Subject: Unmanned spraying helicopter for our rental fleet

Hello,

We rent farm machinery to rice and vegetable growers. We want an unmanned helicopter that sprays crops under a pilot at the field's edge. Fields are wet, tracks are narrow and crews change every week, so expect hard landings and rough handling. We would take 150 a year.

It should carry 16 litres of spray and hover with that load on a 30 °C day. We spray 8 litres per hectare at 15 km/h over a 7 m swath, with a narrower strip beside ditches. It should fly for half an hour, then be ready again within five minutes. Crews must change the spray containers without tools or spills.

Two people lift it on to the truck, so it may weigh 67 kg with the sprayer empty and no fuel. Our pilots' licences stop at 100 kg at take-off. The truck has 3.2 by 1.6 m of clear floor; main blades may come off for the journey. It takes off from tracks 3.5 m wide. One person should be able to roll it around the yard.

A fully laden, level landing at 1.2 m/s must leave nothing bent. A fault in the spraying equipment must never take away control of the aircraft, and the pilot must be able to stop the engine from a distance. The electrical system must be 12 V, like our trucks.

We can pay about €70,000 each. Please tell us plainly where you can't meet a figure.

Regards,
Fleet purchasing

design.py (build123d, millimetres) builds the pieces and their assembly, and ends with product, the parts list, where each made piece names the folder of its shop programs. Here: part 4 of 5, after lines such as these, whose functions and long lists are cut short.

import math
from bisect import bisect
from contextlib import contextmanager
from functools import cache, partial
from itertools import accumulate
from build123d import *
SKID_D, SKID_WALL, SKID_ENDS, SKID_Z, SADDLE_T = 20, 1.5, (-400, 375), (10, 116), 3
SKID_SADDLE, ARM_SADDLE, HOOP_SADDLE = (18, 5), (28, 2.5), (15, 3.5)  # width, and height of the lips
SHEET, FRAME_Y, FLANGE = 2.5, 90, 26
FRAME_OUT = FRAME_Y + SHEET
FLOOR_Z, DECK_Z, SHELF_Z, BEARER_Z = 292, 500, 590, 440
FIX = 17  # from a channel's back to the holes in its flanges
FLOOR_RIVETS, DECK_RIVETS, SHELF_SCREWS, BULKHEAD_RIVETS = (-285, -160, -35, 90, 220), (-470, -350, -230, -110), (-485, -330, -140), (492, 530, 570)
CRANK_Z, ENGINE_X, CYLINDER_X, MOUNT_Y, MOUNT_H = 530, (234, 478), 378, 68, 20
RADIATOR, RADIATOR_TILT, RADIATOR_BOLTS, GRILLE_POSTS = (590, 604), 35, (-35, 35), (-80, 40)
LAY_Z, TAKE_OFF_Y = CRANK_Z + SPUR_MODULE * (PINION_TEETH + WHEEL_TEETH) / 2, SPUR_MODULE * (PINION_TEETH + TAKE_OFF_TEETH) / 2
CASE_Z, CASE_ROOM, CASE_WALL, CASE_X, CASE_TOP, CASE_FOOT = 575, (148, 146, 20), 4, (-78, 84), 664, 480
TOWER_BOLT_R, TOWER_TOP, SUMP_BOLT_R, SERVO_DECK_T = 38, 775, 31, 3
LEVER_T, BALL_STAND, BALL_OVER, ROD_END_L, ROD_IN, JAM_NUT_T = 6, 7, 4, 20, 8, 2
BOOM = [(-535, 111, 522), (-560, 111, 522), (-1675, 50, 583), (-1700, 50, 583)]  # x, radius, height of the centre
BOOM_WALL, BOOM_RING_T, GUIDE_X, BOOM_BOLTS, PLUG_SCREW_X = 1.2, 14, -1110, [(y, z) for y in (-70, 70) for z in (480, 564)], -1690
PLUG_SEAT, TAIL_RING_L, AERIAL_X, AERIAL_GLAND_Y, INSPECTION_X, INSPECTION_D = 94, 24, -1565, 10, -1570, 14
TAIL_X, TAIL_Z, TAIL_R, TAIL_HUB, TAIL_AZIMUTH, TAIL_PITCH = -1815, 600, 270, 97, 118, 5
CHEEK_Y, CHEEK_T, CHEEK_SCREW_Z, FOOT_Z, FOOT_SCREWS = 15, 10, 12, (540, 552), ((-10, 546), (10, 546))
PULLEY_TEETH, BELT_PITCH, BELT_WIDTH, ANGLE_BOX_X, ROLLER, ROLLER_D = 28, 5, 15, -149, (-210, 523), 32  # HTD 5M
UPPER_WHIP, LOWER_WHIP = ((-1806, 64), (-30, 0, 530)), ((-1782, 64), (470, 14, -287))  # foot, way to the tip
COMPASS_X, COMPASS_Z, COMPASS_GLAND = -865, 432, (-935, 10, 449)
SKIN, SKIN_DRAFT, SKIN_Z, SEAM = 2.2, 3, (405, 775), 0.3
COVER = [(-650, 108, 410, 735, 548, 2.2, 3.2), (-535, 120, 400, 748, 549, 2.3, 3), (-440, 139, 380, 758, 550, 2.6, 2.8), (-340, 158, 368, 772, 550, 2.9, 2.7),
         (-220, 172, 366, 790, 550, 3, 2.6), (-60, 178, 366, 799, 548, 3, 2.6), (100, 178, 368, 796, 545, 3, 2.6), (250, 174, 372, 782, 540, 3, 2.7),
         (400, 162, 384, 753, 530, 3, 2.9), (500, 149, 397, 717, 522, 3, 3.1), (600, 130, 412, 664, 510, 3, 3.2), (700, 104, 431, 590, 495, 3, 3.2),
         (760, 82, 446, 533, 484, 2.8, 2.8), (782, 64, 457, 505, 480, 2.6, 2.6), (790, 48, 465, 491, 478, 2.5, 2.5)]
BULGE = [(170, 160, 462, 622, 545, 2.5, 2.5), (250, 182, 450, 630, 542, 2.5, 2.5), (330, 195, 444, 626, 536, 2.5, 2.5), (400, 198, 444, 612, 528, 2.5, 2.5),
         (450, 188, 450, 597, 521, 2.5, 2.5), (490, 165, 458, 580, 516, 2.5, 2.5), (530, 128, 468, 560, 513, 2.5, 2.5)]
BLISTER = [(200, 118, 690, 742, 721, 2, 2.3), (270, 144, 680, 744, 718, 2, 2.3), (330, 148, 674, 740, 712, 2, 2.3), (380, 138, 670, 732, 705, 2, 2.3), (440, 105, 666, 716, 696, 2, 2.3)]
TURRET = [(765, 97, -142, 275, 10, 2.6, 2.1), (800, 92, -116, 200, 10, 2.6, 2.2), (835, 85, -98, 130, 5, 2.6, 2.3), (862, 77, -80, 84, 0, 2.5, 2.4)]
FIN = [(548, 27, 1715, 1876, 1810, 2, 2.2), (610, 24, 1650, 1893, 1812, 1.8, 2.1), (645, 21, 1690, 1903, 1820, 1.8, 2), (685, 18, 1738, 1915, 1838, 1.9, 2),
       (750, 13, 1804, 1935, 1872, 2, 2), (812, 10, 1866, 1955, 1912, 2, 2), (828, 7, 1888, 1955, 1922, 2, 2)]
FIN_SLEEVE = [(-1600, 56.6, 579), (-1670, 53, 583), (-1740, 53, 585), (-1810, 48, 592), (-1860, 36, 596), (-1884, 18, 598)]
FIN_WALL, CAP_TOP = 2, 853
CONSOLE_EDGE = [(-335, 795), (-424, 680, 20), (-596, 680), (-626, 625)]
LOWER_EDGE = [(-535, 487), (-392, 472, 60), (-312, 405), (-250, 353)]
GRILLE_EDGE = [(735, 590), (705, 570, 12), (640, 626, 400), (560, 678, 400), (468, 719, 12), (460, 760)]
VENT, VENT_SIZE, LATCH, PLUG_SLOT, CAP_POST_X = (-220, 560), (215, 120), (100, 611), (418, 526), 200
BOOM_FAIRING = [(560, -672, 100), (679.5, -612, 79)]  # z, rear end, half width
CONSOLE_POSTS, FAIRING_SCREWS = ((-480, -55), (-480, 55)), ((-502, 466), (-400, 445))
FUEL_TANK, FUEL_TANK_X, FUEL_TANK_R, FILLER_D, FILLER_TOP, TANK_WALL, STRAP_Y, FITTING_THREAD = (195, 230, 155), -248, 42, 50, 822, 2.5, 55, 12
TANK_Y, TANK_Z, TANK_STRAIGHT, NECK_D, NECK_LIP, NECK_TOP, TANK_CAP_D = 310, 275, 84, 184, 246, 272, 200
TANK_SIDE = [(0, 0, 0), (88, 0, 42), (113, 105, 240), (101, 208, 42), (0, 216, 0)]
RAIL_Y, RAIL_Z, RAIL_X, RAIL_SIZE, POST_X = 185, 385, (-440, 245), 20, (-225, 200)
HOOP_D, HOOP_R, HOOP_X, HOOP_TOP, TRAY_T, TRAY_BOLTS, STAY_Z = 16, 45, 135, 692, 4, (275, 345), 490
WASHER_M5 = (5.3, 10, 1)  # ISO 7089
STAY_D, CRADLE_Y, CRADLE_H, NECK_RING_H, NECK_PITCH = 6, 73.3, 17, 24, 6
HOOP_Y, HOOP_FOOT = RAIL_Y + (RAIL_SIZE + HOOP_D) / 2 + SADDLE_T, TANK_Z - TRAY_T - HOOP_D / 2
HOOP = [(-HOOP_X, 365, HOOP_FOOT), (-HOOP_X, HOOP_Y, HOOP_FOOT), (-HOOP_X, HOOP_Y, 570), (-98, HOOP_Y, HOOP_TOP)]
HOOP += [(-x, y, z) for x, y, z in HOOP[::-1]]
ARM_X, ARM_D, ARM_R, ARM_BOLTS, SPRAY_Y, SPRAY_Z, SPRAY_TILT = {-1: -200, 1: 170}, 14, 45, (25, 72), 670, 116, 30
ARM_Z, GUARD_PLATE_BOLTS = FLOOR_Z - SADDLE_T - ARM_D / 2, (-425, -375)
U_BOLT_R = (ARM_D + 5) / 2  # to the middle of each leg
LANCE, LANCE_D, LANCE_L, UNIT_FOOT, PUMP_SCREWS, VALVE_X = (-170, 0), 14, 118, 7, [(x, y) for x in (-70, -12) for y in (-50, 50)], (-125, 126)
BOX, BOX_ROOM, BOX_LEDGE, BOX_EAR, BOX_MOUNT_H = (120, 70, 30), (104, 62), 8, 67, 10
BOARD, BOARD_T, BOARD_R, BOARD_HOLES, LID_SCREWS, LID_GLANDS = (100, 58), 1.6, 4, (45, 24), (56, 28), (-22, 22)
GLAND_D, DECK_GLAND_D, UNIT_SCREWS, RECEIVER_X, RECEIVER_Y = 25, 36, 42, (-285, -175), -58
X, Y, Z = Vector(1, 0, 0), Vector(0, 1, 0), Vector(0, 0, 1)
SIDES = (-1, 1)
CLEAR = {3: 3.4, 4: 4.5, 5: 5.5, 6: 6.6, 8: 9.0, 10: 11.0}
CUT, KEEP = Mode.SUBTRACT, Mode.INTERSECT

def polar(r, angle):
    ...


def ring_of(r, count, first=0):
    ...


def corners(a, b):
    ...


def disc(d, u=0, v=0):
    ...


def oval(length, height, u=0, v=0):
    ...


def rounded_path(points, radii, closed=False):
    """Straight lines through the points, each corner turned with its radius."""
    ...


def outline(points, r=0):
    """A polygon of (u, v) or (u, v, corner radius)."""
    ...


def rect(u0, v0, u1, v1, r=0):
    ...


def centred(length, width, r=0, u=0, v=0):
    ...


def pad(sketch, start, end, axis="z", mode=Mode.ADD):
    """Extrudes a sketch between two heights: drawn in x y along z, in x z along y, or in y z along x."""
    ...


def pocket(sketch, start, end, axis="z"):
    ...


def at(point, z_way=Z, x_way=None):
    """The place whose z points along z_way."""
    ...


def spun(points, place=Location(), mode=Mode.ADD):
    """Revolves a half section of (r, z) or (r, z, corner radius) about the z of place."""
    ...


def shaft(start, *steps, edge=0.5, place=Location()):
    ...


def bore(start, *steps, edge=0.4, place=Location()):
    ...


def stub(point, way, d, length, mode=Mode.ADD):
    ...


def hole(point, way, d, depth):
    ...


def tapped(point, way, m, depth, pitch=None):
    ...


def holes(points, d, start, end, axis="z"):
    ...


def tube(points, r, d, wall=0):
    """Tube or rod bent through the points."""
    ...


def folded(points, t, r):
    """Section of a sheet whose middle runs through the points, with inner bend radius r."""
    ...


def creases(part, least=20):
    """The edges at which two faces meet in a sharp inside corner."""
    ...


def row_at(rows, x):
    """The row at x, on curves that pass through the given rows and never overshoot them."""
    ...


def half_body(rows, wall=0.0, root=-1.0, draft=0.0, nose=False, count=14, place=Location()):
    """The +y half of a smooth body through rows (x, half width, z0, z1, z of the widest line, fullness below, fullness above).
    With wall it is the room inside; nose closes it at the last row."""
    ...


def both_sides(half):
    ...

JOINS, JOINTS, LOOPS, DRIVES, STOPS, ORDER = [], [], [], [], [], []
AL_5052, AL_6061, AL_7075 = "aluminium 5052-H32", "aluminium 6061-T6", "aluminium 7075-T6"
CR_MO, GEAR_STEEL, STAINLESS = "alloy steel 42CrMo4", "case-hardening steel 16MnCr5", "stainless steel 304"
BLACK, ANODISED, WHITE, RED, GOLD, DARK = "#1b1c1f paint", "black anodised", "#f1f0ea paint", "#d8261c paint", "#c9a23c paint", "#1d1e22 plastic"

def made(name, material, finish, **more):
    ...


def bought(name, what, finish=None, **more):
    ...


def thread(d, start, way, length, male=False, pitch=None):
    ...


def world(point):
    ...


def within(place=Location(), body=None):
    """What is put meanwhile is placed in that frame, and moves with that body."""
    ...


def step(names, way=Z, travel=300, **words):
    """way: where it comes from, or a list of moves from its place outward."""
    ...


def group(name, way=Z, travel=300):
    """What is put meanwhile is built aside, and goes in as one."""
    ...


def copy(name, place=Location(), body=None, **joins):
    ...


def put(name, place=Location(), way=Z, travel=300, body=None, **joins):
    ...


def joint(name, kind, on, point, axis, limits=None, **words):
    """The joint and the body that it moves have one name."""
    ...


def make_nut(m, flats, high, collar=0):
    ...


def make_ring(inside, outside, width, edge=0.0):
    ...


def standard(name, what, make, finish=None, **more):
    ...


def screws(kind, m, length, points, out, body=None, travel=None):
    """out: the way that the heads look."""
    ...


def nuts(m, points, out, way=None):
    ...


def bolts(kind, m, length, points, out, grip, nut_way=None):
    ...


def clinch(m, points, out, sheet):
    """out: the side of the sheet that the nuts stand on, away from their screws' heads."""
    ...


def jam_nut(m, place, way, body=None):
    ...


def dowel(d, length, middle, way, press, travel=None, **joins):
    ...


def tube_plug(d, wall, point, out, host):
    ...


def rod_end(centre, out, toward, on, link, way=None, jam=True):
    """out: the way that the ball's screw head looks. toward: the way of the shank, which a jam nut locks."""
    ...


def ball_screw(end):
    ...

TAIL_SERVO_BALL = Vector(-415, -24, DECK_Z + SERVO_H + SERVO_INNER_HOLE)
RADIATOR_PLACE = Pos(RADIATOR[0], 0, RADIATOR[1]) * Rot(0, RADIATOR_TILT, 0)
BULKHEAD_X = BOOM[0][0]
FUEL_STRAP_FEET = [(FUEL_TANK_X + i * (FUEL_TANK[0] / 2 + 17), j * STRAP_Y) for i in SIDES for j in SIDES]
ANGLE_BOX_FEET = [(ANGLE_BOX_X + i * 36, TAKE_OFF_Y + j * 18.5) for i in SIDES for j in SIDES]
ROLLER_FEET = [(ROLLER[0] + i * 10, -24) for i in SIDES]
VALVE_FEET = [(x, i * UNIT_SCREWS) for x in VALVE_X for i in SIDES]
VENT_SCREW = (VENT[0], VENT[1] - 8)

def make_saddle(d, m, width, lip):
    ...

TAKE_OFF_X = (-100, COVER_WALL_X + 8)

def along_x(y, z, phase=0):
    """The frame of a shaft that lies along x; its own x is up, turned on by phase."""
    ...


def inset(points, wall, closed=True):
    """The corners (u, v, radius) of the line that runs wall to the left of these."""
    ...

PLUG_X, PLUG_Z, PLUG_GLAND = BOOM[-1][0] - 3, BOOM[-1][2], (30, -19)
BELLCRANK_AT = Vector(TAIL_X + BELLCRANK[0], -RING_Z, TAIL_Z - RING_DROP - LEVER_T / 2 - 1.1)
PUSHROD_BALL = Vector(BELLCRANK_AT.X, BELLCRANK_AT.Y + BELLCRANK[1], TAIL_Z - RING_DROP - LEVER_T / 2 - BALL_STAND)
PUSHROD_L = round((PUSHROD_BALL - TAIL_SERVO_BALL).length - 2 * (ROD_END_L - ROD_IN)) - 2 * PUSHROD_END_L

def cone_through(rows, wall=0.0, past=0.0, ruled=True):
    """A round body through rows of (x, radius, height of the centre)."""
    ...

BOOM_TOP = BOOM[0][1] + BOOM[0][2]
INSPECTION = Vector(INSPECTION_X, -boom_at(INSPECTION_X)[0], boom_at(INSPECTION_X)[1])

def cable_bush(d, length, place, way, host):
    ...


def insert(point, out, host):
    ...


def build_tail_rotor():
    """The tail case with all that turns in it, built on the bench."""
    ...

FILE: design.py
def build_boom():
    with within(along_x(TAKE_OFF_Y, CRANK_Z), "take-off"):
        put("Shaft coupling", Pos(0, 0, TAKE_OFF_X[0] - 1), -Z, 40, press=["Take-off shaft-1", "Angle box input-1"])  # its set screws grip the shafts
    output = at((ANGLE_BOX_X, 0, CRANK_Z), -Y, X)
    with group("angle box", [-X * 25, Z * 200]):
        step([copy("Angle box", Pos(ANGLE_BOX_X, TAKE_OFF_Y, CRANK_Z)), copy("Angle box input", at((ANGLE_BOX_X, TAKE_OFF_Y, CRANK_Z), X), "take-off"), shaft_out := copy("Angle box output", output, "belt drive")])
        with within(output, "belt drive"):
            dowel(4, 30, (0, 0, 0), Y, [put("Belt pulley", Location(), Z, 50), shaft_out], 45)
    bolts("cap", 5, 16, [(x, y, DECK_Z + 5) for x, y in ANGLE_BOX_FEET], Z, 5 + SHEET, [-Z * 50, -X * 450])
    joint("belt drive", "hinge", "frame", (ANGLE_BOX_X, TAKE_OFF_Y - 12, CRANK_Z), -Y)
    with group("boom", -X):
        right = put("Right boom shell")
        boom = [right, left := put("Left boom shell", Location(), Y, 150, weld=right)]
        put("Tail ring", at((BOOM[-1][0], 0, PLUG_Z), X, Y), -X, 60, weld=boom)
        (x0, _, z0), (x1, _, z1) = BOOM[1:3]
        put("Pushrod guide", Location(), Vector(x0 - x1, 0, z0 - z1).normalized(), 650, glue=boom)  # once the long seams are cold
        put("Boom ring", Location(), X, 60, weld=boom)
        cable_bush(8, 8, Pos(*COMPASS_GLAND), -Z, left)
        cable_bush(8, 8, Pos(AERIAL_X, AERIAL_GLAND_Y, BOOM_TOP - 7), Z, left)
        put("Satellite aerial", Location(), Z, 30, glue=boom)
        put("Inspection plug", at(INSPECTION, -Y), -Y, 20, press=right)
        with group("tail case", -X, 100):
            build_tail_rotor()
        along = (PUSHROD_BALL - TAIL_SERVO_BALL).normalized()
        with group("pushrod", -along, 1500), within(body="pushrod"):
            start = (TAIL_SERVO_BALL + PUSHROD_BALL - along * PUSHROD_L) / 2
            rod = put("Pushrod tube", at(start, along))
            for point, way in ((start, -along), (start + along * PUSHROD_L, along)):
                put("Pushrod end", at(point, way), way, 40, glue=rod)
            jam_nut(4, at(PUSHROD_BALL - along * ROD_END_L, -along), along)
            rod_end(TAIL_SERVO_BALL, Y, along, "tail servo", "pushrod")
        put("Boom fairing", Location(), Z, 60, glue=boom)
        saddle = put("Compass saddle", Location(), -Z, 60, glue=boom)
        for i in SIDES:
            insert((COMPASS_X + i * 48, 0, COMPASS_Z), -Z, saddle)
        put("Compass", Pos(COMPASS_X, 0, COMPASS_Z), -Z, 40)
        screws("button", 4, 10, [(COMPASS_X + i * 48, 0, COMPASS_Z - 5) for i in SIDES], -Z)
    screws("cap", 6, 16, [(BULKHEAD_X + SHEET, y, z) for y, z in BOOM_BOLTS], X)
    joint("pushrod", "ball", "tail servo", TAIL_SERVO_BALL, along, [-20, 20])
    LOOPS.append({"between": ["pushrod", "bellcrank"], "type": "ball", "at": world(PUSHROD_BALL), "axis": [0, 0, 1]})
    ball_screw((TAIL_SERVO_BALL, Y, "tail servo"))
    # The belt is laid round the tail pulley before the cheeks go on, drawn through the boom and slipped over the front pulley
    step([copy("Tail belt")], None, in_place="threaded")
    with group("tension roller", [-Y * 40, Z * 150]), within(Pos(ROLLER[0], 0, DECK_Z) * Rot(0, 0, 180)):
        put("Roller bracket")
        with within(at((0, 12, ROLLER[1] - DECK_Z), -Y)):
            step([copy("Roller stud"), copy("Roller", Pos(0, 0, 3), "tension roller")], Z, 30)
            screws("button", 6, 10, [(0, 0, -SHEET)], -Z)
            joint("tension roller", "hinge", "frame", (0, 0, 12), Z)
    screws("cap", 4, 8, [(x, y, DECK_Z + SHEET) for x, y in ROLLER_FEET], Z)


# ---------------------------------------------------------------- covers

UPRIGHT = Plane((0, 0, 0), x_dir=Z, z_dir=-X).location


@cache
def hull_skin(wall=0.0):
    return half_body(COVER, wall, -8, SKIN_DRAFT, True, 32)


@cache
def cover_skin(wall=0.0):
    return hull_skin(wall).fuse(half_body(BULGE, wall, -2, count=16), half_body(BLISTER, wall, -4, count=12))


@cache
def cap_skin(wall=0.0):
    return hull_skin(wall).fuse(half_body(TURRET, wall, -3, count=8, place=UPRIGHT))


def cover_outlines():
    """The cover seen from the side, then its windows: the vent and the plug's slot."""
    edge = outline([*CONSOLE_EDGE, *LOWER_EDGE, (830, 353), (830, 600), *GRILLE_EDGE, (460, 830), (-335, 830)])
    return edge, oval(VENT_SIZE[0] - 16, VENT_SIZE[1] - 16, *VENT), Pos(*PLUG_SLOT) * Rot(0, 0, -10) * centred(84, 27, 13.4)


def left_of(face, start=SEAM):
    return Solid.extrude(Pos(0, start, 0) * Plane.XZ.location * face, Y * 300)


@cache
def side_cover():
    edge, *windows = cover_outlines()
    with BuildPart() as cover:
        add(cover_skin())
        add(cover_skin(SKIN), mode=CUT)
        pad(edge & rect(-700, SKIN_Z[0], 800, SKIN_Z[1]), SEAM, 300, "y", KEEP)
        for window in (*windows, disc(10, *LATCH)):
            pocket(window, 100, 300, "y")
    return cover.part


def drafted(face, angle, start=SEAM, length=170):
    """A prism along y whose sides lean in by the angle, or out if it is negative."""
    return Solid.extrude_taper(Pos(0, start, 0) * Plane.XZ.location * face, Y * length, angle)


def mirrored(part):
    with BuildPart() as other:
        add(part.mirror(Plane.XZ))
    return other.part


@made("Left cover", "ASA", WHITE)
def make_left_cover():
    return side_cover()


@made("Right cover", "ASA", WHITE)
def make_right_cover():
    return mirrored(side_cover())


CAP_FOOT = SKIN_Z[1] + 0.3


@made("Mast cap", "ASA", RED)
def make_mast_cap():
    with BuildPart() as cap:
        add(both_sides((cap_skin() - cap_skin(SKIN)) & left_of(rect(-400, CAP_FOOT, 400, CAP_TOP), -0.5)))
        holes([(FUEL_TANK_X, 0)], FILLER_D + 8, CAP_FOOT, CAP_TOP)
        holes([(CAP_POST_X, 0)], 10, CAP_FOOT, CAP_TOP)
    return cap.part


def crown_z(x):
    return row_at(COVER, x)[3]


CAP_POST_TOP = round(crown_z(CAP_POST_X)) - 5
LATCH_POST_END, POST_D, SPRAYER_POST_D, CROSS_POST_D = 170, 16, 22, 18


def make_post(d, length, m):
    with BuildPart() as post:
        shaft(0, (d, length))
        tapped((0, 0, 0), Z, m, 2.5 * m)
        tapped((0, 0, length), -Z, m, 2.5 * m)
    return post.part


@made("Cap post", AL_6061, ANODISED)
def make_cap_post():
    return make_post(POST_D, CAP_POST_TOP - CASE_TOP - SERVO_DECK_T, 5)


@made("Latch post", AL_6061, ANODISED)
def make_latch_post():
    return make_post(POST_D, LATCH_POST_END - FRAME_OUT, 5)


@bought("Cover pad", "rubber washer 10 x 18 x 3", "black rubber", material="rubber EPDM")
def make_cover_pad():
    return make_ring(10, 18, 3.2)


@made("Cap latch", "PA12", DARK)
def make_cap_latch():
    top = CAP_POST_TOP + 13
    with BuildPart() as latch:
        pad(outline([(CAP_POST_X - 45, top - 8), (CAP_POST_X + 62, top - 18), (CAP_POST_X + 58, top - 8), (CAP_POST_X + 14, top), (CAP_POST_X - 40, top)]), -13, 13, "y")
        add(Pos(0, 0, 0.2) * both_sides(hull_skin() & left_of(rect(100, 740, 300, 820), -0.5)), mode=CUT)
        pad(disc(9.4, CAP_POST_X), CAP_POST_TOP, top - 1)
        holes([(CAP_POST_X, 0)], CLEAR[5], CAP_POST_TOP, top)
    return latch.part


LATCH_TOP = 181


def side_latch():
    with BuildPart() as latch:
        pad(centred(56, 26, 5, LATCH[0] - 16, LATCH[1]), LATCH_POST_END - 5, LATCH_TOP, "y")
        add(Pos(0, 0.2, 0) * hull_skin(), mode=CUT)
        pad(disc(9.4, *LATCH), LATCH_POST_END, LATCH_TOP, "y")
        holes([LATCH], CLEAR[5], LATCH_POST_END, LATCH_TOP, "y")
    return latch.part


@made("Left latch", "PA12", DARK)
def make_left_latch():
    return side_latch()


@made("Right latch", "PA12", DARK)
def make_right_latch():
    return mirrored(side_latch())


def vent_funnel(wall):
    x, z = VENT
    rows = ((FRAME_OUT + 1.5 * wall, 70, 40, -8), (135, 110, 62, -4), (185, 205, 108, 0))
    return Solid.make_loft([at((x, y, z + dz), Y, X) * oval(a - 2 * wall, b - 2 * wall).outer_wire() for y, a, b, dz in rows])


@cache
def side_vent():
    x, z = VENT
    with BuildPart() as vent:
        add(Pos(0, 2.7, 0) * hull_skin() & left_of(oval(*VENT_SIZE, x, z), 120))
        add(Pos(0, 0.2, 0) * hull_skin(), mode=CUT)
        add(vent_funnel(0) & Pos(0, 1.5, 0) * hull_skin())
        add(vent_funnel(2), mode=CUT)
        holes([(x, z - 8)], CLEAR[5], FRAME_OUT, FRAME_OUT + 3, "y")
        holes([(x + i * 19, z - 8) for i in SIDES], 16, FRAME_OUT, FRAME_OUT + 3, "y")
    return vent.part


@made("Left vent", "PA12", DARK)
def make_left_vent():
    return side_vent()


@made("Right vent", "PA12", DARK)
def make_right_vent():
    return mirrored(side_vent())


FAIRING_EDGE = [(BULKHEAD_X - 10, 350), (-315, 350), (-315, 403), (-394, 468.5, 56), (BULKHEAD_X - 10, 484.5)]


def fairing_body(wall=0.0):
    """The hull ahead of the boom, with a dimple for each screw."""
    body = hull_skin(wall).split(Plane((BULKHEAD_X + 0.5 + wall, 0, 0), z_dir=(1, -0.02, 0)))
    return body.cut(*(Solid.make_cone(4.5 + wall, 6.5 + wall, 70, Plane((x, FRAME_OUT + SKIN - wall, z), z_dir=Y)) for x, z in FAIRING_SCREWS))


@cache
def rear_fairing():
    with BuildPart() as fairing:
        add(fairing_body())
        add(fairing_body(SKIN), mode=CUT)
        add(drafted(outline(FAIRING_EDGE), -0.8), mode=KEEP)
        pocket(disc(2 * BOOM[0][1] + 4, 0, BOOM[0][2]), BULKHEAD_X, BULKHEAD_X + 6, "x")
        holes(FAIRING_SCREWS, CLEAR[4], FRAME_OUT, FRAME_OUT + SKIN, "y")
    return fairing.part


@made("Left rear fairing", "PA12", WHITE)
def make_left_rear_fairing():
    return rear_fairing()


@made("Right rear fairing", "PA12", WHITE)
def make_right_rear_fairing():
    return mirrored(rear_fairing())


CONSOLE_DECK, CONSOLE_SLOPE = 702, ((-452, 702), (-392, 772))
SWITCHES = {"Main switch": (-560, -32), "Start button": (-560, 32), "Stop button": (-520, 0)}
PANEL = at(((CONSOLE_SLOPE[0][0] + CONSOLE_SLOPE[1][0]) / 2, 0, (CONSOLE_SLOPE[0][1] + CONSOLE_SLOPE[1][1]) / 2),
           (CONSOLE_SLOPE[0][1] - CONSOLE_SLOPE[1][1], 0, CONSOLE_SLOPE[1][0] - CONSOLE_SLOPE[0][0]), Y)


CONSOLE_WALL, SCOOP_WALL, MOULDING_R = 2.5, 2.2, 1.5  # MOULDING_R: in the inside corners of console and scoop


def console_body(wall=0.0):
    top = [(-608, 662), (-590, CONSOLE_DECK, 8), (*CONSOLE_SLOPE[0], 10), (*CONSOLE_SLOPE[1], 6), (-330, CONSOLE_SLOPE[1][1])]
    return both_sides(hull_skin(wall) & left_of(outline([*inset(top, -wall, closed=False), (-330, 662)]), -0.5))


def console_edge():
    """All that lies above the console's lower edge, which follows the covers' notch."""
    (x0, z0), (x1, z1, _) = CONSOLE_EDGE[:2]
    edge = [(2 * x0 - x1, 2 * z0 - z1), CONSOLE_EDGE[1], (-660, z1)]
    return left_of(outline([*inset(edge, -0.5, closed=False), (-660, edge[0][1])]), -150)


def console_blank():
    with BuildPart() as console:
        add(console_body())
        add(console_body(CONSOLE_WALL), mode=CUT)
        add(console_edge(), mode=KEEP)
        fillet(creases(console.part), MOULDING_R)
        holes(CONSOLE_POSTS, CLEAR[5], CONSOLE_DECK - CONSOLE_WALL, CONSOLE_DECK)
        holes(SWITCHES.values(), 12, CONSOLE_DECK - CONSOLE_WALL, CONSOLE_DECK)
    return console.part


@made("Console", "ASA", "#25272c plastic")
def make_console():
    with BuildPart() as console:
        add(console_blank())
        hole(PANEL.position, -Plane(PANEL).z_dir, 22, CONSOLE_WALL)
    return console.part


@made("Console post", AL_6061, ANODISED)
def make_console_post():
    return make_post(POST_D, CONSOLE_DECK - CONSOLE_WALL - SHELF_Z, 5)


def make_panel_part(d, head, high, deep, lever=0):
    """A snap-in panel part: head above z = 0, barbs under a 2.5 mm panel."""
    with BuildPart() as part:
        spun([(0, -deep), (d / 2 - 1, -deep), (d / 2 - 0.1, -8), (d / 2 + 0.4, -2.6), (d / 2 - 0.1, -2.6), (d / 2 - 0.1, 0), (head / 2, 0), (head / 2, high, min(high, head / 2) * 0.45), (0, high)])
        if lever:
            shaft(high - 1, (lever, high + 10), edge=1)
    return part.part


bought("Main switch", "sealed two-pole toggle switch 12 V 20 A, snap-in", DARK, grams=20)(partial(make_panel_part, 12, 20, 4, 24, 5))
bought("Start button", "sealed push button 12 V 3 A, snap-in", DARK, grams=12)(partial(make_panel_part, 12, 18, 7, 20))
bought("Stop button", "sealed latching mushroom stop button, two break contacts 12 V 16 A, snap-in", "#30181a plastic", grams=18)(partial(make_panel_part, 12, 26, 12, 20))
bought("Status lamp", "LED status lamp 12 V 2 W, snap-in", "#24242e plastic", grams=70)(partial(make_panel_part, 22, 62, 42, 18))


def boom_fairing_body(wall=0.0):
    return Solid.make_loft([Pos(0, 0, z - wall * k) * oval(2 * (-585 - back - wall), 2 * (half - wall), -585).outer_wire() for k, (z, back, half) in enumerate(BOOM_FAIRING)])


def boom_fairing_edge():
    """All that lies over the boom, behind the covers' edge. The foot is trimmed to a land, so that it doesn't run out to a feather."""
    return left_of(outline([(-608, 585), (-586, 650), (-585, 700), (-634.5, 700), (-634.5, 635), (-628, 606, 100)]), -150) - cone_through(BOOM, -0.1)


@made("Boom fairing", "PA12", WHITE)
def make_boom_fairing():
    """Closes the covers' rear end over the boom."""
    with BuildPart() as fairing:
        add(boom_fairing_body())
        add(boom_fairing_body(2.5), mode=CUT)
        add(boom_fairing_edge(), mode=KEEP)
    return fairing.part


GRILLE_RISE, GRILLE_SEAT = 1, 19.5  # over the covers; the screws' seats over the radiator's middle
# Its side in plan, where the skin ends in a land of 1 mm on the cover's edge: along the radiator, half width, corner radius
GRILLE_SIDE = [(-180, 25, 0), (-163, 72, 6), (-115, 74.5, 200), (-65, 69.5, 200), (30, 70, 200), (80, 73.5, 200), (108, 73.5, 4), (122, 30, 0)]


def grille_wells(wall):
    """A well for each screw."""
    return [Solid.make_cone(4.2 + wall, 5.6 + wall, 80, Plane((u, 0, GRILLE_SEAT - wall * 3.5 / 3))) for u in GRILLE_POSTS]


def grille_window(wall=4.0):
    edge = [(x, z + 0.6, *r) for x, z, *r in [(758, 606), (704.5, 570.5, 11), *GRILLE_EDGE[2:4], (468.6, 719, 11), (450.8, 810)]]
    return (RADIATOR_PLACE.inverse() * left_of(outline([*edge, (450.8, 1000), (1000, 1000), (1000, 606)]), -150)).fuse(*grille_wells(wall))


def grille_body(wall=0.0):
    """The nose in the radiator's frame."""
    nose = both_sides(Pos(0, 0, GRILLE_RISE) * hull_skin(wall) & left_of(rect(430, 540, 745, 800), -0.5))
    return (RADIATOR_PLACE.inverse() * nose).cut(*grille_wells(wall))


@made("Radiator grille", "PA12", DARK)
def make_radiator_grille():
    with BuildPart() as grille:
        add(grille_body())
        add(grille_body(3), mode=CUT)
        add(grille_window(), mode=KEEP)
        pad(outline([(u, -y, r) for u, y, r in GRILLE_SIDE] + GRILLE_SIDE[::-1]), 0, 100, mode=KEEP)
        for u in range(-135, 30, 20):
            for j in SIDES:
                extrude(Pos(0, 0, 10) * centred(15, 48, 5, u, j * 35), 90, taper=1, mode=CUT)
        holes([(u, 0) for u in GRILLE_POSTS], CLEAR[4], 16, GRILLE_SEAT)
    return grille.part


SCOOP = [(554, 746, 44), (600, 756, 51), (652, 826, 57), (675, 836, 59)]  # z, front, half width
SCOOP_BLEND = 3  # the hollow under the lip is rounded over this length each way
SCOOP_RIM = [(658, 520), (664, 630), (700, 640), (815, 668), (850, 657), (850, 520)]


def scoop_body(wall=0.0):
    """A bowl that lies on the nose and is open to the rear."""
    foot, hollow, *lip = map(Vector, SCOOP)
    below, above = (hollow + (p - hollow).normalized() * SCOOP_BLEND for p in (foot, lip[0]))
    rings = lambda *rows: [Pos(0, 0, z) * rect(600, wall - half, front - 1.5 * wall, half - wall, 34 - wall).outer_wire() for z, front, half in rows]
    bowl = Solid.make_loft(rings(foot, below)) + Solid.make_loft(rings(below, (below + above + hollow * 2) / 4, above)) + Solid.make_loft(rings(above, *lip), ruled=True)
    return bowl - Pos(0, 0, GRILLE_RISE + 0.15 + 1.35 * wall) * both_sides(hull_skin() & left_of(rect(580, 500, 785, 720), -0.5))


def scoop_room():
    """The inside, rounded where its floor meets its walls."""
    with BuildPart() as room:
        add(scoop_body(SCOOP_WALL))
        floor = [face for face in room.faces() if face.normal_at().Z < 0 and face.normal_at().X < -0.1]
        fillet([edge for face in floor for edge in face.edges() if abs(edge.center().Y) > 1 and edge.center().Z < SCOOP[-1][0] - 1], MOULDING_R)
    return room.part


def scoop_edge():
    return left_of(outline(SCOOP_RIM), -150)


@made("Air scoop", "ASA", DARK)
def make_air_scoop():
    """Leads the rotor's downwash to the radiator."""
    with BuildPart() as scoop:
        add(scoop_body())
        add(scoop_room(), mode=CUT)
        add(scoop_edge(), mode=KEEP)
    return scoop.part


FIN_SCREW_Y, FIN_BOSS, FIN_BOLT, FIN_BOLT_Y = 53.4, 57, (-1835, 690), 2.05  # a sunk bolt joins the halves

def fin_body(side, wall=0.0):
    """The +y half, or the room inside it. Its flat ends lean in."""
    lean = lambda body, point, way: body.split(Plane(Vector(point) + way * wall, z_dir=way - Y * 0.06))
    blade = lean(half_body(FIN, wall, -2, count=14, place=UPRIGHT), (0, 0, FIN[-1][0] - 0.2), -Z)
    sleeve = lean(cone_through(FIN_SLEEVE, wall, ruled=False), (FIN_SLEEVE[-1][0] + 0.2, -20, 0), X)
    foot, top = (72, 53) if side < 0 else (56, 21)
    well = Solid.make_cone(5.6 + wall, 6.4 + wall, 30, Plane((FIN_BOLT[0], FIN_BOLT_Y - 1.2 * wall, FIN_BOLT[1]), z_dir=Y))
    return sleeve.fuse(blade - well, Solid.make_cone(foot - 1.1 * wall, top - 0.7 * wall, FIN_BOSS + 2 - wall, Plane((TAIL_X, -2, TAIL_Z), z_dir=Y)))


def fin_half(side):
    """The right one is open round the tail shaft and the bellcrank."""
    edge = [(-1604, 850), (-1970, 850), (-1970, 557), (-1738, 557, 8), (-1726, 521), (-1698, 521), (-1604, 640)]
    with BuildPart() as fin:
        add(fin_body(side))
        add(fin_body(side, FIN_WALL), mode=CUT)
        add(drafted(outline(edge), -0.8, 0.05, 70), mode=KEEP)
        pad(disc(12, PLUG_SCREW_X, PLUG_Z), 48, FIN_SCREW_Y, "y")
        add(cone_through(BOOM, -0.1), mode=CUT)
        holes([(PLUG_SCREW_X, PLUG_Z)], CLEAR[4], 40, 60, "y")
        holes([FIN_BOLT], CLEAR[4], 0, FIN_BOLT_Y, "y")
        if side < 0:
            holes([(TAIL_X, TAIL_Z)], 94, 50, 70, "y")
            add(drafted(centred(17, 51, 8.4, BELLCRANK_AT.X, FOOT_Z[0]), 0.8, 25, 45), mode=CUT)
        fillet([edge for edge in creases(fin.part) if edge.center().Y > FIN_BOLT_Y + 0.5], FIN_WALL / 2)  # all but the bolt's seat
    return fin.part


@made("Left fin", "ASA", RED)
def make_left_fin():
    return fin_half(1)


@made("Right fin", "ASA", RED)
def make_right_fin():
    return mirrored(fin_half(-1))


def fuel_tank_body(wall=0.0):
    with BuildPart() as body:
        with Locations((0, 0, FUEL_TANK[2] / 2)):
            Box(*(v - 2 * wall for v in FUEL_TANK))
        fillet(body.edges(), FUEL_TANK_R - wall)
        r, top = FILLER_D / 2 - wall, FUEL_TANK[2] - wall
        spun([(0, top - 1), (r + 12, top - 1), (r + 12, top), (r, top, 5 + wall), (r, FILLER_TOP - SHELF_Z - wall, 3 - wall), (0, FILLER_TOP - SHELF_Z - wall)])
    return body.part


@made("Fuel tank", "HDPE", "#e6e2d2 plastic")
def make_fuel_tank():
    with BuildPart() as tank:
        add(fuel_tank_body())
        add(fuel_tank_body(TANK_WALL), mode=CUT)
        holes([(0, 0)], FILLER_D - 10, FILLER_TOP - SHELF_Z - 4, FILLER_TOP - SHELF_Z)
        holes([(0, 0)], 12, 0, TANK_WALL + 1)
    return tank.part


@bought("Fuel cap", "vented fuel cap with expanding plug, 40 mm", DARK, grams=70)
def make_fuel_cap():
    with BuildPart() as cap:
        spun([(0, -10), (19, -10), (20, -9), (20, 0), (26, 0), (26, -14), (38, -14), (38, 8, 5), (14, 12), (12, 19, 2), (0, 19)])
        holes(ring_of(42, 10), 12, -14, 14)
    return cap.part


@bought("Filler grommet", "rubber grommet sleeve 48.6 x 58 x 28", "black rubber", material="rubber NBR")
def make_filler_grommet():
    return make_ring(FILLER_D - 1.4, FILLER_D + 8, 28, 1)


def make_fitting(d, flange, length, passage):
    """A bulkhead fitting, sealed under its flange; the tank's floor lies on z = 0."""
    with BuildPart() as fitting:
        shaft(-length, (d - 2, -3), (flange, 0), (d, FITTING_THREAD))
        holes([(0, 0)], passage, -length, FITTING_THREAD)
    return fitting.part


def fitting_nut(d, flats, travel):
    """Drawn down inside the tank, through its neck, on a washer that takes up the moulded wall's scatter."""
    name = standard(f"Fitting nut M{d}", f"bulkhead lock nut M{d} x 1.5", partial(make_nut, d, flats, 6), "#e8e8e4 plastic", material="acetal (POM)", threads=[thread(d, (0, 0, 0), Z, 6, pitch=1.5)])
    washer = standard(f"Sealing washer {d}", f"flat sealing washer {d} x {d + 8} x 2", partial(make_ring, d, d + 8, 2), "black rubber", material="rubber FKM")
    put(washer, Pos(0, 0, TANK_WALL - 0.4), Z, travel)
    put(name, Pos(0, 0, TANK_WALL + 1.6), Z, travel)


bought("Fuel outlet", "bulkhead tank outlet M12 with felt filter, low-fuel thermistor and NBR seal", "brass", grams=30,
       threads=[thread(12, (0, 0, 0), Z, FITTING_THREAD, True, 1.5)])(partial(make_fitting, 12, 20, 16, 4))


def strap_path(length, high, r):
    """Over a block that stands on z = 0, with a foot at each end."""
    half = [(length / 2 + 26, 1, 0), (length / 2 + 1, 1, 5), (length / 2 + 1, high + 1, r + 1)]
    return [(-x, z, radius) for x, z, radius in half] + half[::-1]


def make_strap(length, high, r):
    path = strap_path(length, high, r)
    with BuildPart() as strap:
        pad(folded_band(path), -10, 10, "y")
        holes([(i * (length / 2 + 17), 0) for i in SIDES], CLEAR[4], 0, 2)
    return strap.part


def folded_band(path):
    return outline(inset(path, 1, closed=False) + inset(path, -1, closed=False)[::-1])


@made("Tank strap", AL_5052, "aluminium")
def make_tank_strap():
    return make_strap(FUEL_TANK[0], FUEL_TANK[2], FUEL_TANK_R)


def build_fuel():
    with group("tank shelf", [Z * 40, -X * 30, Z * 200]):
        shelf = put("Tank shelf", Pos(0, 0, SHELF_Z))
        clinch(4, [(*p, SHELF_Z - SHEET) for p in FUEL_STRAP_FEET], -Z, shelf)
        for side in SIDES:
            clinch(5, [(x, side * (FRAME_Y - SHEET), SHELF_Z - FIX) for x in SHELF_SCREWS], -Y * side, shelf)
        step([copy("Console post", Pos(*p, SHELF_Z)) for p in CONSOLE_POSTS], Z, 40)
        screws("button", 5, 12, [(*p, SHELF_Z - SHEET) for p in CONSOLE_POSTS], -Z)
    for side in SIDES:
        screws("button", 5, 8, [(x, side * FRAME_OUT, SHELF_Z - FIX) for x in SHELF_SCREWS], Y * side)
    with within(Pos(FUEL_TANK_X, 0, SHELF_Z)):
        with group("fuel tank"):
            put("Fuel tank")
            put("Fuel outlet", Location(), -Z, 30)
            fitting_nut(12, 17, 250)
        step([copy("Tank strap", Pos(0, j * STRAP_Y, 0)) for j in SIDES])
    screws("cap", 4, 8, [(x, y, SHELF_Z + 2) for x, y in FUEL_STRAP_FEET], Z)


def build_cap():
    put("Cover pad", Pos(CAP_POST_X, 0, CAP_POST_TOP), Z, 20, glue="Cap post-1")
    put("Mast cap")
    put("Filler grommet", Pos(FUEL_TANK_X, 0, FILLER_TOP - 42), Z, 80, press=["Fuel tank-1", "Mast cap-1"])
    put("Fuel cap", Pos(FUEL_TANK_X, 0, FILLER_TOP), Z, 40, press="Fuel tank-1")  # a quarter turn swells its plug in the filler
    put("Cap latch", Location(), Z, 40)
    screws("button", 5, 20, [(CAP_POST_X, 0, CAP_POST_TOP + 13)], Z)


def build_covers():
    with group("console", Z, 150):
        console = put("Console")
        for name, (x, y) in SWITCHES.items():
            put(name, Pos(x, y, CONSOLE_DECK), Z, 50, snap=console)
        put("Status lamp", PANEL, Plane(PANEL).z_dir, 50, snap=console)
    screws("button", 5, 12, [(*p, CONSOLE_DECK) for p in CONSOLE_POSTS], Z)
    for side, hand in zip(SIDES, ("Right", "Left")):
        out = Y * side
        put("Cover pad", at((LATCH[0], side * LATCH_POST_END, LATCH[1]), out), out, 20, glue=f"Latch post-{(side + 3) // 2}")
        put(f"{hand} cover", Location(), out, 400)
        put(f"{hand} latch", Location(), out, 40)
        screws("button", 5, 20, [(LATCH[0], side * LATCH_TOP, LATCH[1])], out)
        put(f"{hand} vent", Location(), out, 120)
        screws("button", 5, 8, [(VENT_SCREW[0], side * (FRAME_OUT + 3), VENT_SCREW[1])], out)
        put(f"{hand} fin", Location(), out, 100)
        screws("button", 4, 14, [(PLUG_SCREW_X, side * FIN_SCREW_Y, PLUG_Z)], out)
    bolts("button", 4, 10, [(FIN_BOLT[0], -FIN_BOLT_Y, FIN_BOLT[1])], -Y, 2 * FIN_BOLT_Y, [Y * 30])
    normal = Plane(RADIATOR_PLACE).z_dir
    with group("grille", normal, 150):
        put("Air scoop", Location(), Z, 60, glue=put("Radiator grille", RADIATOR_PLACE))
    screws("cap", 4, 12, [(RADIATOR_PLACE * Pos(u, 0, GRILLE_SEAT)).position for u in GRILLE_POSTS], normal, travel=120)
    put("Upper whip", Pos(*UPPER_WHIP[0], FOOT_Z[1]), Z, 30)
    put("Lower whip", Pos(*LOWER_WHIP[0], FOOT_Z[0]) * Rot(180, 0, 0), -Z, 30)


def build_rear_fairing():
    for side, hand in zip(SIDES, ("Right", "Left")):
        put(f"{hand} rear fairing", Location(), Y * side, 150)
        screws("button", 4, 8, [(x, side * (FRAME_OUT + SKIN), z) for x, z in FAIRING_SCREWS], Y * side, travel=40)


# ---------------------------------------------------------------- sprayer

RAIL_OUT, CLAMP_SIZE = RAIL_Y + RAIL_SIZE / 2, (40, 42, 72)
SPRAY_WAY = Vector(0, math.sin(math.radians(SPRAY_TILT)), -math.cos(math.radians(SPRAY_TILT)))
SPRAY_AT, ATOMISER_H, ATOMISER_BOLT = Vector(0, SPRAY_Y, SPRAY_Z), 128, 118
SEAT_SCREWS, SEAT_FLANGE = ring_of(21, 3, 90), TRAY_T + 4.5
ARM = [(0, 10, ARM_Z), tuple(SPRAY_AT - SPRAY_WAY * ((SPRAY_Z - ARM_Z) / SPRAY_WAY.Z)), tuple(SPRAY_AT - SPRAY_WAY * (ATOMISER_H - 20))]


@made("Sprayer post", AL_6061, ANODISED)
def make_sprayer_post():
    return make_post(SPRAYER_POST_D, RAIL_Y - RAIL_SIZE / 2 - FRAME_OUT, 8)


@made("Sprayer rail", "aluminium 6063-T6", ANODISED)
def make_sprayer_rail():
    with BuildPart() as rail:
        pad(centred(RAIL_SIZE, RAIL_SIZE, 1) - centred(RAIL_SIZE - 4, RAIL_SIZE - 4), *RAIL_X, "x")
        holes([(x, 0) for x in POST_X], CLEAR[8], -RAIL_SIZE, RAIL_SIZE, "y")
        holes([(x, 0) for x in (-HOOP_X, HOOP_X, *GUARD_PLATE_BOLTS)], CLEAR[5], 0, RAIL_SIZE, "y")
        holes([(x, 0) for x in (-HOOP_X, HOOP_X, *GUARD_PLATE_BOLTS)], 8.2, -RAIL_SIZE, 0, "y")
    return rail.part


bought("Crush sleeve", "spacer sleeve 5.3 x 8 x 18", "aluminium", material=AL_6061)(partial(make_ring, 5.3, 8, RAIL_SIZE - 2))
# A pair keeps the hoop's tube round under its bolt
bought("Saddle washer", "aluminium saddle washer M5 for 16 mm tube", "aluminium", material=AL_6061)(partial(make_saddle, HOOP_D, 5, *HOOP_SADDLE))
bought("Washer M5", "ISO7089 M5")(partial(make_ring, *WASHER_M5))


@made("Rail clamp", AL_6061, ANODISED)
def make_rail_clamp():
    """z points outward, y up."""
    wide, deep, high = CLAMP_SIZE
    with BuildPart() as clamp:
        pad(outline([(-wide / 2, -20), (wide / 2, -20), (wide / 2, 18), (13, 28, 6.2), (13, high - 20), (-13, high - 20), (-13, 28, 6.2), (-wide / 2, 18)], 3), 0, deep)
        holes([(0, 0)], CLEAR[8], 0, deep)
        holes([(0, 0)], 28, 10, deep)
        tapped((0, high - 20, deep - 14), -Y, 6, 12)
    return clamp.part


GUARD_PLATE_LEAN = 20


def guard_plate():
    x0, x1 = GUARD_PLATE_BOLTS[0] - 16, GUARD_PLATE_BOLTS[1] + 16
    lean, knee = Vector(0, *polar(1, GUARD_PLATE_LEAN - 90)), Vector(0, 1, -16)
    skirt = Plane(knee, x_dir=X, z_dir=X.cross(lean))
    with BuildPart() as plate:
        pad(folded([(1, 30), (knee.Y, knee.Z), ((knee + lean * 8).Y, (knee + lean * 8).Z)], 2, 2), x0, x1, "x")
        extrude(skirt.offset(-1) * outline([(x0, 8), (x1, 8), (x1 - 62, 66, 5), (x0 - 62, 66, 5)]), 2, dir=skirt.z_dir)
        holes([(x, 0) for x in GUARD_PLATE_BOLTS], CLEAR[5], 0, 2, "y")
    return plate.part


@made("Left guard plate", AL_5052, "aluminium")
def make_left_guard_plate():
    return guard_plate()


@made("Right guard plate", AL_5052, "aluminium")
def make_right_guard_plate():
    return mirrored(guard_plate())


@made("Tank hoop", AL_6061, "#dcdcd8 paint")
def make_tank_hoop():
    with BuildPart() as hoop:
        tube(HOOP, HOOP_R, HOOP_D, 1.5)
        for z, m in ((RAIL_Z, 5), (STAY_Z, STAY_D)):
            holes([(i * HOOP_X, z) for i in SIDES], CLEAR[m], HOOP_Y - HOOP_D, HOOP_Y + HOOP_D, "y")
        holes([(i * HOOP_X, y) for i in SIDES for y in TRAY_BOLTS], CLEAR[5], HOOP_FOOT - HOOP_D, HOOP_FOOT + HOOP_D)
    return hoop.part


STAY_R, STAY_THREAD = (NECK_D + STAY_D) / 2 + 0.05, 20
STAY = [(-HOOP_X, HOOP_Y - 18, 0), (-HOOP_X, HOOP_Y + 28, 15), (-STAY_R, HOOP_Y + 68, 15), (-STAY_R, TANK_Y + STAY_R, STAY_R)]  # x, y, bend radius
STAY += [(-x, y, r) for x, y, r in STAY[::-1]]


@made("Tank stay", STAINLESS, "stainless steel", threads=[thread(STAY_D, (x, y, 0), Y, STAY_THREAD, True) for x, y, _ in (STAY[0], STAY[-1])])
def make_tank_stay():  # it lies on the tank's shoulder and draws its neck in toward the rail; two thumb nuts free it
    with BuildPart() as stay:
        sweep(at((*STAY[0][:2], 0), Y) * disc(STAY_D), rounded_path([(x, y, 0) for x, y, _ in STAY], [r for *_, r in STAY]))
    return stay.part


bought("Thumb nut", "self-locking knurled nut M6, 24 x 7", DARK, grams=8, threads=[thread(STAY_D, (0, 0, 0), Z, 7)])(partial(make_ring, STAY_D, 24, 7, 0.6))


@bought("Tank pad", "self-adhesive rubber strip 80 x 14 x 3", "black rubber", material="rubber EPDM")
def make_tank_pad():
    with BuildPart() as strip:
        pad(centred(80, 14, 2), 0, 3, "y")
    return strip.part


@made("Tank tray", AL_5052, "aluminium")
def make_tank_tray():  # two lips cradle the tank's foot, so that the outlet carries no load
    lip = [(CRADLE_Y, TRAY_T / 2), (CRADLE_Y + CRADLE_H, TRAY_T / 2 + CRADLE_H)]
    with BuildPart() as tray:
        pad(folded([(-y, z) for y, z in lip[::-1]] + lip, TRAY_T, TRAY_T), -30, 30, "x")
        pad(centred(2 * HOOP_X + 20, 96, 12), 0, TRAY_T)
        holes([(i * HOOP_X, y - TANK_Y) for i in SIDES for y in TRAY_BOLTS], CLEAR[5], 0, TRAY_T)
        holes([(0, 0)], 30.3, 0, TRAY_T)
        holes(SEAT_SCREWS, 3, 0, TRAY_T)
        for i in SIDES:
            pocket(centred(84, 60, 14, i * 76), 0, TRAY_T)
    return tray.part


def spray_tank_body(wall=0.0):
    side = [(max(u, 0) if 0 < k < len(TANK_SIDE) - 1 else 0, v, r) for k, (u, v, r) in enumerate(inset(TANK_SIDE, wall, closed=False))]
    half = TANK_STRAIGHT / 2
    with BuildPart() as body:
        pad(outline(side[1:-1] + [side[-1]] + [(-u, v, r) for u, v, r in side[-2:0:-1]]), -half, half, "x")
        for i in SIDES:
            revolve(Pos(i * half, 0, 0) * Rot(0, 0, -90 * i) * Plane.XZ.location * outline(side), Axis((i * half, 0, 0), Z), 180)
        r, lip = NECK_D / 2 - wall, NECK_LIP - wall
        spun([(0, 150), (r, 150), (r, lip, 4 - wall), (0, lip)])
    return body.part


@made("Spray tank", "HDPE", "#e8c4a8 plastic")
def make_spray_tank():
    with BuildPart() as tank:
        add(spray_tank_body())
        add(spray_tank_body(TANK_WALL), mode=CUT)
        holes([(0, 0)], NECK_D - 20, NECK_LIP - 4, NECK_LIP)
        holes([(0, 0)], 20, 0, TANK_WALL + 1)
    return tank.part


def cap_section(wall=0.0):
    r = NECK_D / 2 + 3.2 - wall
    return [(0, 4.6 - wall), (r - 12, 2.4 - wall), (r, 2.4 - wall, 3 - wall), (r + 0.7, -30)]


@bought("Neck ring", "threaded neck ring 184 x 6 for spin welding", "#e8c4a8 plastic", material="HDPE", grams=105, threads=[thread(NECK_D, (0, 0, 1), Z, NECK_RING_H - 2, True, NECK_PITCH)])
def make_neck_ring():
    with BuildPart() as ring:
        shaft(0, (NECK_D, NECK_RING_H))
        bore(0, (NECK_D - 20, 3), (NECK_D - 16, NECK_RING_H))
    return ring.part


@bought("Tank cap", "vented screw cap 184 x 6 for sprayer tanks", "#dc2f26 plastic", material="PP", threads=[thread(NECK_D, (0, 0, -24), Z, 20, pitch=NECK_PITCH)])
def make_tank_cap():
    r = NECK_D / 2
    with BuildPart() as cap:
        spun([*cap_section(), (r + 1.5, -30), (r + 1.5, -25), (r, -24), (r, -4), (r + 0.8, -3.5), (r + 0.8, 0), *cap_section(2.4)[1::-1]])
        with PolarLocations(0, 24):
            add(Solid.extrude_taper(Pos(0, 0, -30) * rect(r + 2.4, -1.3, TANK_CAP_D / 2, 1.3), Z * 29, 0.8))
        holes([(40, 0)], 2, 0, 5)
    return cap.part


bought("Cap gasket", "closed-cell foam cap liner 164 x 186 x 3", "black rubber", material="foam", grams=3)(partial(make_ring, NECK_D - 20, NECK_D + 2, 3))
bought("Tank outlet", "self-closing bulkhead outlet valve M20 with strainer and FKM seal", "#e8e8e4 plastic", grams=30,
       threads=[thread(20, (0, 0, 0), Z, FITTING_THREAD, True, 1.5)])(partial(make_fitting, 20, 28, 13, 8))


@bought("Tank seat", "quick-coupling socket 18 mm with latch, flange and hose barb", DARK, grams=40)
def make_tank_seat():
    with BuildPart() as socket:
        shaft(-46, (10, -32), (26, -SEAT_FLANGE), (50, -TRAY_T), (30, -0.2), edge=0.3)
        holes(SEAT_SCREWS, CLEAR[3], -SEAT_FLANGE, -TRAY_T)
        bore(-46, (6, -14), (17.96, -3.2), (28.4, -0.2), edge=0)
    return socket.part


@made("Spray arm", STAINLESS, "stainless steel")
def make_spray_arm():  # a bolt locates its inner end; where it bends most, a U-bolt holds it undrilled
    with BuildPart() as arm:
        tube(ARM, ARM_R, ARM_D, 1)
        holes([(0, ARM_BOLTS[0])], CLEAR[5], ARM_Z - ARM_D, ARM_Z + ARM_D)
        across = X.cross(SPRAY_WAY)
        hole(SPRAY_AT - SPRAY_WAY * ATOMISER_BOLT - across * ARM_D, across, CLEAR[5], 2 * ARM_D)
    return arm.part


@made("Arm saddle", "PA12", DARK)
def make_arm_saddle():
    with BuildPart() as saddle:
        add(make_saddle(ARM_D, 5, *ARM_SADDLE))
        holes([(0, j * U_BOLT_R) for j in SIDES], CLEAR[5], 0, ARM_D)
    return saddle.part


U_BOLT_TOP = FLOOR_Z + SHEET + 8 - ARM_Z


@bought("U-bolt", "U-bolt M5 for 14 mm tube, A2-70", "stainless steel", material=STAINLESS, threads=[thread(5, (i * U_BOLT_R, 0, U_BOLT_TOP), -Z, 12, True) for i in SIDES])
def make_u_bolt():
    with BuildPart() as bolt:
        tube([(-U_BOLT_R, 0, U_BOLT_TOP), (-U_BOLT_R, 0, -U_BOLT_R), (U_BOLT_R, 0, -U_BOLT_R), (U_BOLT_R, 0, U_BOLT_TOP)], U_BOLT_R, 5)
    return bolt.part


ATOMISER = "DC motor 12 V 20 W, 6,000 rpm, with 95 mm atomiser disc"


@bought("Atomiser motor", ATOMISER, "#b5222e plastic", grams=330)
def make_atomiser_motor():
    with BuildPart() as motor:
        shaft(14, (56, 24), (46, 86), (24, ATOMISER_H), edge=2)
        stub((0, 0, 19), -X, 9, 42)
        hole((0, 0, ATOMISER_H), -Z, ARM_D + 0.1, 20)
        holes([(0, ATOMISER_BOLT)], CLEAR[5], -12, 12, "y")
        hole((0, 0, 14), Z, 6.06, 20)
    return motor.part


@bought("Atomiser disc", ATOMISER, "#d9ccb8 plastic", grams=45)
def make_atomiser_disc():
    with BuildPart() as spinner:
        spun([(0, -6), (9, -6), (9, 3), (36, 3), (44, -4), (47.5, -4), (47.5, 1), (34, 12), (3, 12), (3, 33.9), (0, 33.9)])
    return spinner.part


@bought("Spray pump", "double-acting piston pump with gear motor and 4 bar relief valve, 12 V 60 W, 2 L/min at 3 bar", "#26272a plastic", grams=1700)
def make_spray_pump():
    with BuildPart() as pump:
        pad(centred(160, 120, 10), -UNIT_FOOT, 3 - UNIT_FOOT)
        for p in PUMP_SCREWS:
            pad(disc(16, *p), -UNIT_FOOT, 0)
        pad(centred(96, 80, 14), -74, -UNIT_FOOT)
        shaft(-92, (58, 0), edge=4, place=at((0, 0, -44), X))
        shaft(-72, (44, -52), (34, 52), (44, 72), edge=2, place=at((20, 0, -72), Y))
        for j in SIDES:
            stub((20, j * 62, -72), -Z, 9, 38)
        stub((20, 0, -72), -Z, 9, 38)
        holes(PUMP_SCREWS, CLEAR[5], -UNIT_FOOT, 0)
    return pump.part


@bought("Spray valve", "solenoid valve 12 V 6 W, 8 mm barbs", "#26272a plastic", grams=210)
def make_spray_valve():
    with BuildPart() as valve:
        pad(centred(26, 2 * UNIT_SCREWS + 12, 5), -UNIT_FOOT, 3 - UNIT_FOOT)
        for i in SIDES:
            pad(disc(10, 0, i * UNIT_SCREWS), -UNIT_FOOT, 0)
        shaft(-78, (34, -52), (30, 2 - UNIT_FOOT), edge=2)
        stub((0, -36, -66), Y, 9, 72)
        holes([(0, i * UNIT_SCREWS) for i in SIDES], CLEAR[4], -UNIT_FOOT, 0)
    return valve.part


@bought("Hose tee", "push-fit branch tee with two 8 mm barbs", DARK, grams=9)
def make_hose_tee():
    with BuildPart() as tee:
        shaft(0, (14, 26), edge=1)
        stub((-20, 0, 20), X, 9, 40)
        hole((0, 0, 0), Z, 9, 12)
    return tee.part


@made("Nozzle lance", AL_6061, ANODISED)
def make_nozzle_lance():
    return make_post(LANCE_D, LANCE_L, 8)


@bought("Centre nozzle", "flat-fan nozzle 110-04 in body with diaphragm check and bayonet cap", "#a8281e plastic", grams=45, threads=[thread(8, (0, 0, 0), Z, 10, True)])
def make_centre_nozzle():
    with BuildPart() as nozzle:
        shaft(-68, (12, -62), (28, -44), (18, 0), (8, 10), edge=1)
        stub((0, -24, -20), Y, 20, 24)
        stub((0, 0, -20), Y, 9, 30)
        pocket(centred(14, 1.5), -68, -65)
    return nozzle.part


def build_underside():
    put("Spray pump", Pos(0, 0, FLOOR_Z), -Z)
    bolts("cap", 5, 16, [(x, y, FLOOR_Z - UNIT_FOOT) for x, y in PUMP_SCREWS], -Z, UNIT_FOOT + SHEET)
    step([copy("Spray valve", Pos(x, 0, FLOOR_Z)) for x in VALVE_X], -Z)
    screws("cap", 4, 12, [(*p, FLOOR_Z - UNIT_FOOT) for p in VALVE_FEET], -Z)
    put("Hose tee", at((20, 0, FLOOR_Z - 98), -Z), -Z, 20, press="Spray pump-1")
    put("Hose tee", at((VALVE_X[1], 24, FLOOR_Z - 66), Y), Y, 20, press="Spray valve-2")
    put("Centre nozzle", Pos(*LANCE, FLOOR_Z - LANCE_L), -Z, 30)
    for side, name in zip(SIDES, ("right atomiser", "left atomiser")):
        with within(Pos(ARM_X[side], 0, 0) * Rot(0, 0, 90 - 90 * side)):
            step([copy("Arm saddle", at((0, y, FLOOR_Z), -Z, Y)) for y in ARM_BOLTS], -Z, 30)
            arm = put("Spray arm", Location(), -Z, 60)
            tube_plug(ARM_D, 1, ARM[0], -Y, arm)
            bolts("cap", 5, 30, [(0, ARM_BOLTS[0], ARM_Z - ARM_D / 2)], -Z, ARM_D + SADDLE_T + SHEET)
            put("U-bolt", Pos(0, ARM_BOLTS[1], ARM_Z), -Z, 40)
            nuts(5, [(i * U_BOLT_R, ARM_BOLTS[1], FLOOR_Z + SHEET) for i in SIDES], Z)
            with within(at(SPRAY_AT, -SPRAY_WAY, X * side)):
                step(unit := [copy("Atomiser motor"), copy("Atomiser disc", body=name)], -Z, 50)
                bolts("button", 5, 30, [(0, 12, ATOMISER_BOLT)], Y, 24)
                joint(name, "hinge", "frame", (0, 0, 20), Z)
                DRIVES.append({"joint": name, "by": unit, "rated": 0.03, "peak": 0.09, "speed": 6000 * 6})


def build_tanks():
    for side, hand in zip(SIDES, ("Right", "Left")):
        out = Y * side
        with group(f"{hand.lower()} carrier", out):
            rail = put("Sprayer rail", Pos(0, side * RAIL_Y, RAIL_Z) * Rot(90 - 90 * side, 0, 0))
            step([copy("Crush sleeve", at((x, side * (RAIL_OUT - RAIL_SIZE), RAIL_Z), out)) for x in (-HOOP_X, HOOP_X, *GUARD_PLATE_BOLTS)], -out, 25)
            put(f"{hand} guard plate", Pos(0, side * RAIL_OUT, RAIL_Z), out, 40)
            bolts("button", 5, 30, [(x, side * (RAIL_OUT + 2), RAIL_Z) for x in GUARD_PLATE_BOLTS], out, RAIL_SIZE + 2)
            with within(Rot(0, 0, 90 - 90 * side)):
                legs = lambda y: [(i * HOOP_X, y, RAIL_Z) for i in SIDES]
                inner, outer = RAIL_OUT - RAIL_SIZE, HOOP_Y + HOOP_D / 2 + SADDLE_T
                step([copy("Saddle washer", at(p, Y, Z)) for p in legs(RAIL_OUT)], Y, 30)
                hoop = put("Tank hoop", Location(), Y, 60)
                for end in (HOOP[0], HOOP[-1]):
                    tube_plug(HOOP_D, 1.5, end, Y, hoop)
                step([copy("Saddle washer", at(p, -Y, Z)) for p in legs(outer)], Y, 30)
                screws("button", 5, 50, legs(outer), Y)
                step([copy("Washer M5", at(p, -Y)) for p in legs(inner)], -Y, 20)
                nuts(5, legs(inner - WASHER_M5[2]), -Y)
                put("Tank pad", Pos(0, RAIL_OUT, RAIL_Z), Y, 20, glue=rail)
                tray = put("Tank tray", Pos(0, TANK_Y, TANK_Z - TRAY_T), Z, 40)
                bolts("button", 5, 30, [(i * HOOP_X, y, TANK_Z) for i in SIDES for y in TRAY_BOLTS], Z, TRAY_T + HOOP_D)
                socket = put("Tank seat", Pos(0, TANK_Y, TANK_Z), -Z, 30)
                screws("cap", 3, 8, [(x, TANK_Y + y, TANK_Z - SEAT_FLANGE) for x, y in SEAT_SCREWS], -Z)
        step([copy("Rail clamp", at((x, side * RAIL_OUT, RAIL_Z), out, -X * side)) for x in POST_X], out, 60)
        screws("cap", 8, 45, [(x, side * (RAIL_OUT + 10), RAIL_Z) for x in POST_X], out)
        with within(Pos(0, side * TANK_Y, TANK_Z)), group(f"{hand.lower()} tank", [Z * 45, out * 300]):
            tank = put("Spray tank", rests=tray)
            put("Neck ring", Pos(0, 0, NECK_LIP), Z, 40, weld=tank)
            put("Tank outlet", Location(), -Z, 40, press=socket)  # the socket's latch holds it until its button is pressed
            fitting_nut(20, 27, 300)
            with group(f"{hand.lower()} tank cap", Z, 50):
                put("Cap gasket", Pos(0, 0, NECK_TOP - 3), -Z, 40, press=put("Tank cap", Pos(0, 0, NECK_TOP)))
        with within(Rot(0, 0, 90 - 90 * side)):
            put("Tank stay", Pos(0, 0, STAY_Z), Y, 260)
            step([copy("Thumb nut", at((i * HOOP_X, HOOP_Y - HOOP_D / 2, STAY_Z), -Y)) for i in SIDES], -Y, 11)
    put("Side whip", Pos(POST_X[0], -(RAIL_OUT + CLAMP_SIZE[1] - 14), RAIL_Z + CLAMP_SIZE[2] - 20), Z, 30)


# ---------------------------------------------------------------- electrics


@made("Electronics box", AL_6061, "aluminium")
def make_electronics_box():
    with BuildPart() as box:
        pad(centred(2 * BOX_EAR + 14, BOX[1], 7), 0, 3)
        pad(centred(*BOX[:2], 5), 0, BOX[2])
        pocket(centred(*BOX_ROOM, 4.2), BOX_LEDGE, BOX[2])
        pocket(centred(2 * BOARD_HOLES[0] - 10, BOX_ROOM[1], 4.2), 2, BOX_LEDGE)
        holes(corners(BOX_EAR, 22), CLEAR[4], 0, 3)
        for p in corners(*BOARD_HOLES):
            tapped((*p, BOX_LEDGE), -Z, 3, 5)
        for p in corners(*LID_SCREWS):
            tapped((*p, BOX[2]), -Z, 3, 8)
    return box.part


@made("Box lid", AL_5052, "aluminium")
def make_box_lid():
    with BuildPart() as lid:
        pad(centred(*BOX[:2], 5), 0, 2)
        holes(corners(*LID_SCREWS), CLEAR[3], 0, 2)
        holes([(x, 0) for x in LID_GLANDS], GLAND_D, 0, 2)
    return lid.part


def make_board():
    with BuildPart() as board:
        pad(centred(*BOARD, BOARD_R), 0, BOARD_T)
        holes(corners(*BOARD_HOLES), 3.2, 0, BOARD_T)
    return board.part


@made("Flight board", "FR4", "green plastic")
def make_flight_board():
    return make_board()


@made("Power board", "FR4", "green plastic")
def make_power_board():
    return make_board()


def make_sealed_unit():
    with BuildPart() as unit:
        pad(centred(2 * UNIT_SCREWS + 12, 30, 5), 0, 3)
        pad(centred(70, 50, 6), 0, 24)
        pad(centred(24, 12, 2), 24, 30)
        holes([(i * UNIT_SCREWS, 0) for i in SIDES], CLEAR[4], 0, 3)
    return unit.part


RECEIVERS, SIDE_UNIT_NAMES = ("Radio receiver", "Satellite receiver"), ("Ignition unit", "Regulator", "Fuse box", "Starter relay")
for name, what, grams in zip(RECEIVERS + SIDE_UNIT_NAMES, ("73 MHz diversity radio receiver, 12 V", "satellite receiver, 12 V", "capacitor-discharge ignition with twin coil and tacho output, 12 V",
                                                           "rectifier-regulator 14 V 15 A", "sealed fuse box with blade fuses of 25, 15 and 15 A", "starter relay 12 V 100 A"), (120, 150, 380, 220, 70, 140)):
    bought(name, what, DARK, grams=grams)(make_sealed_unit)
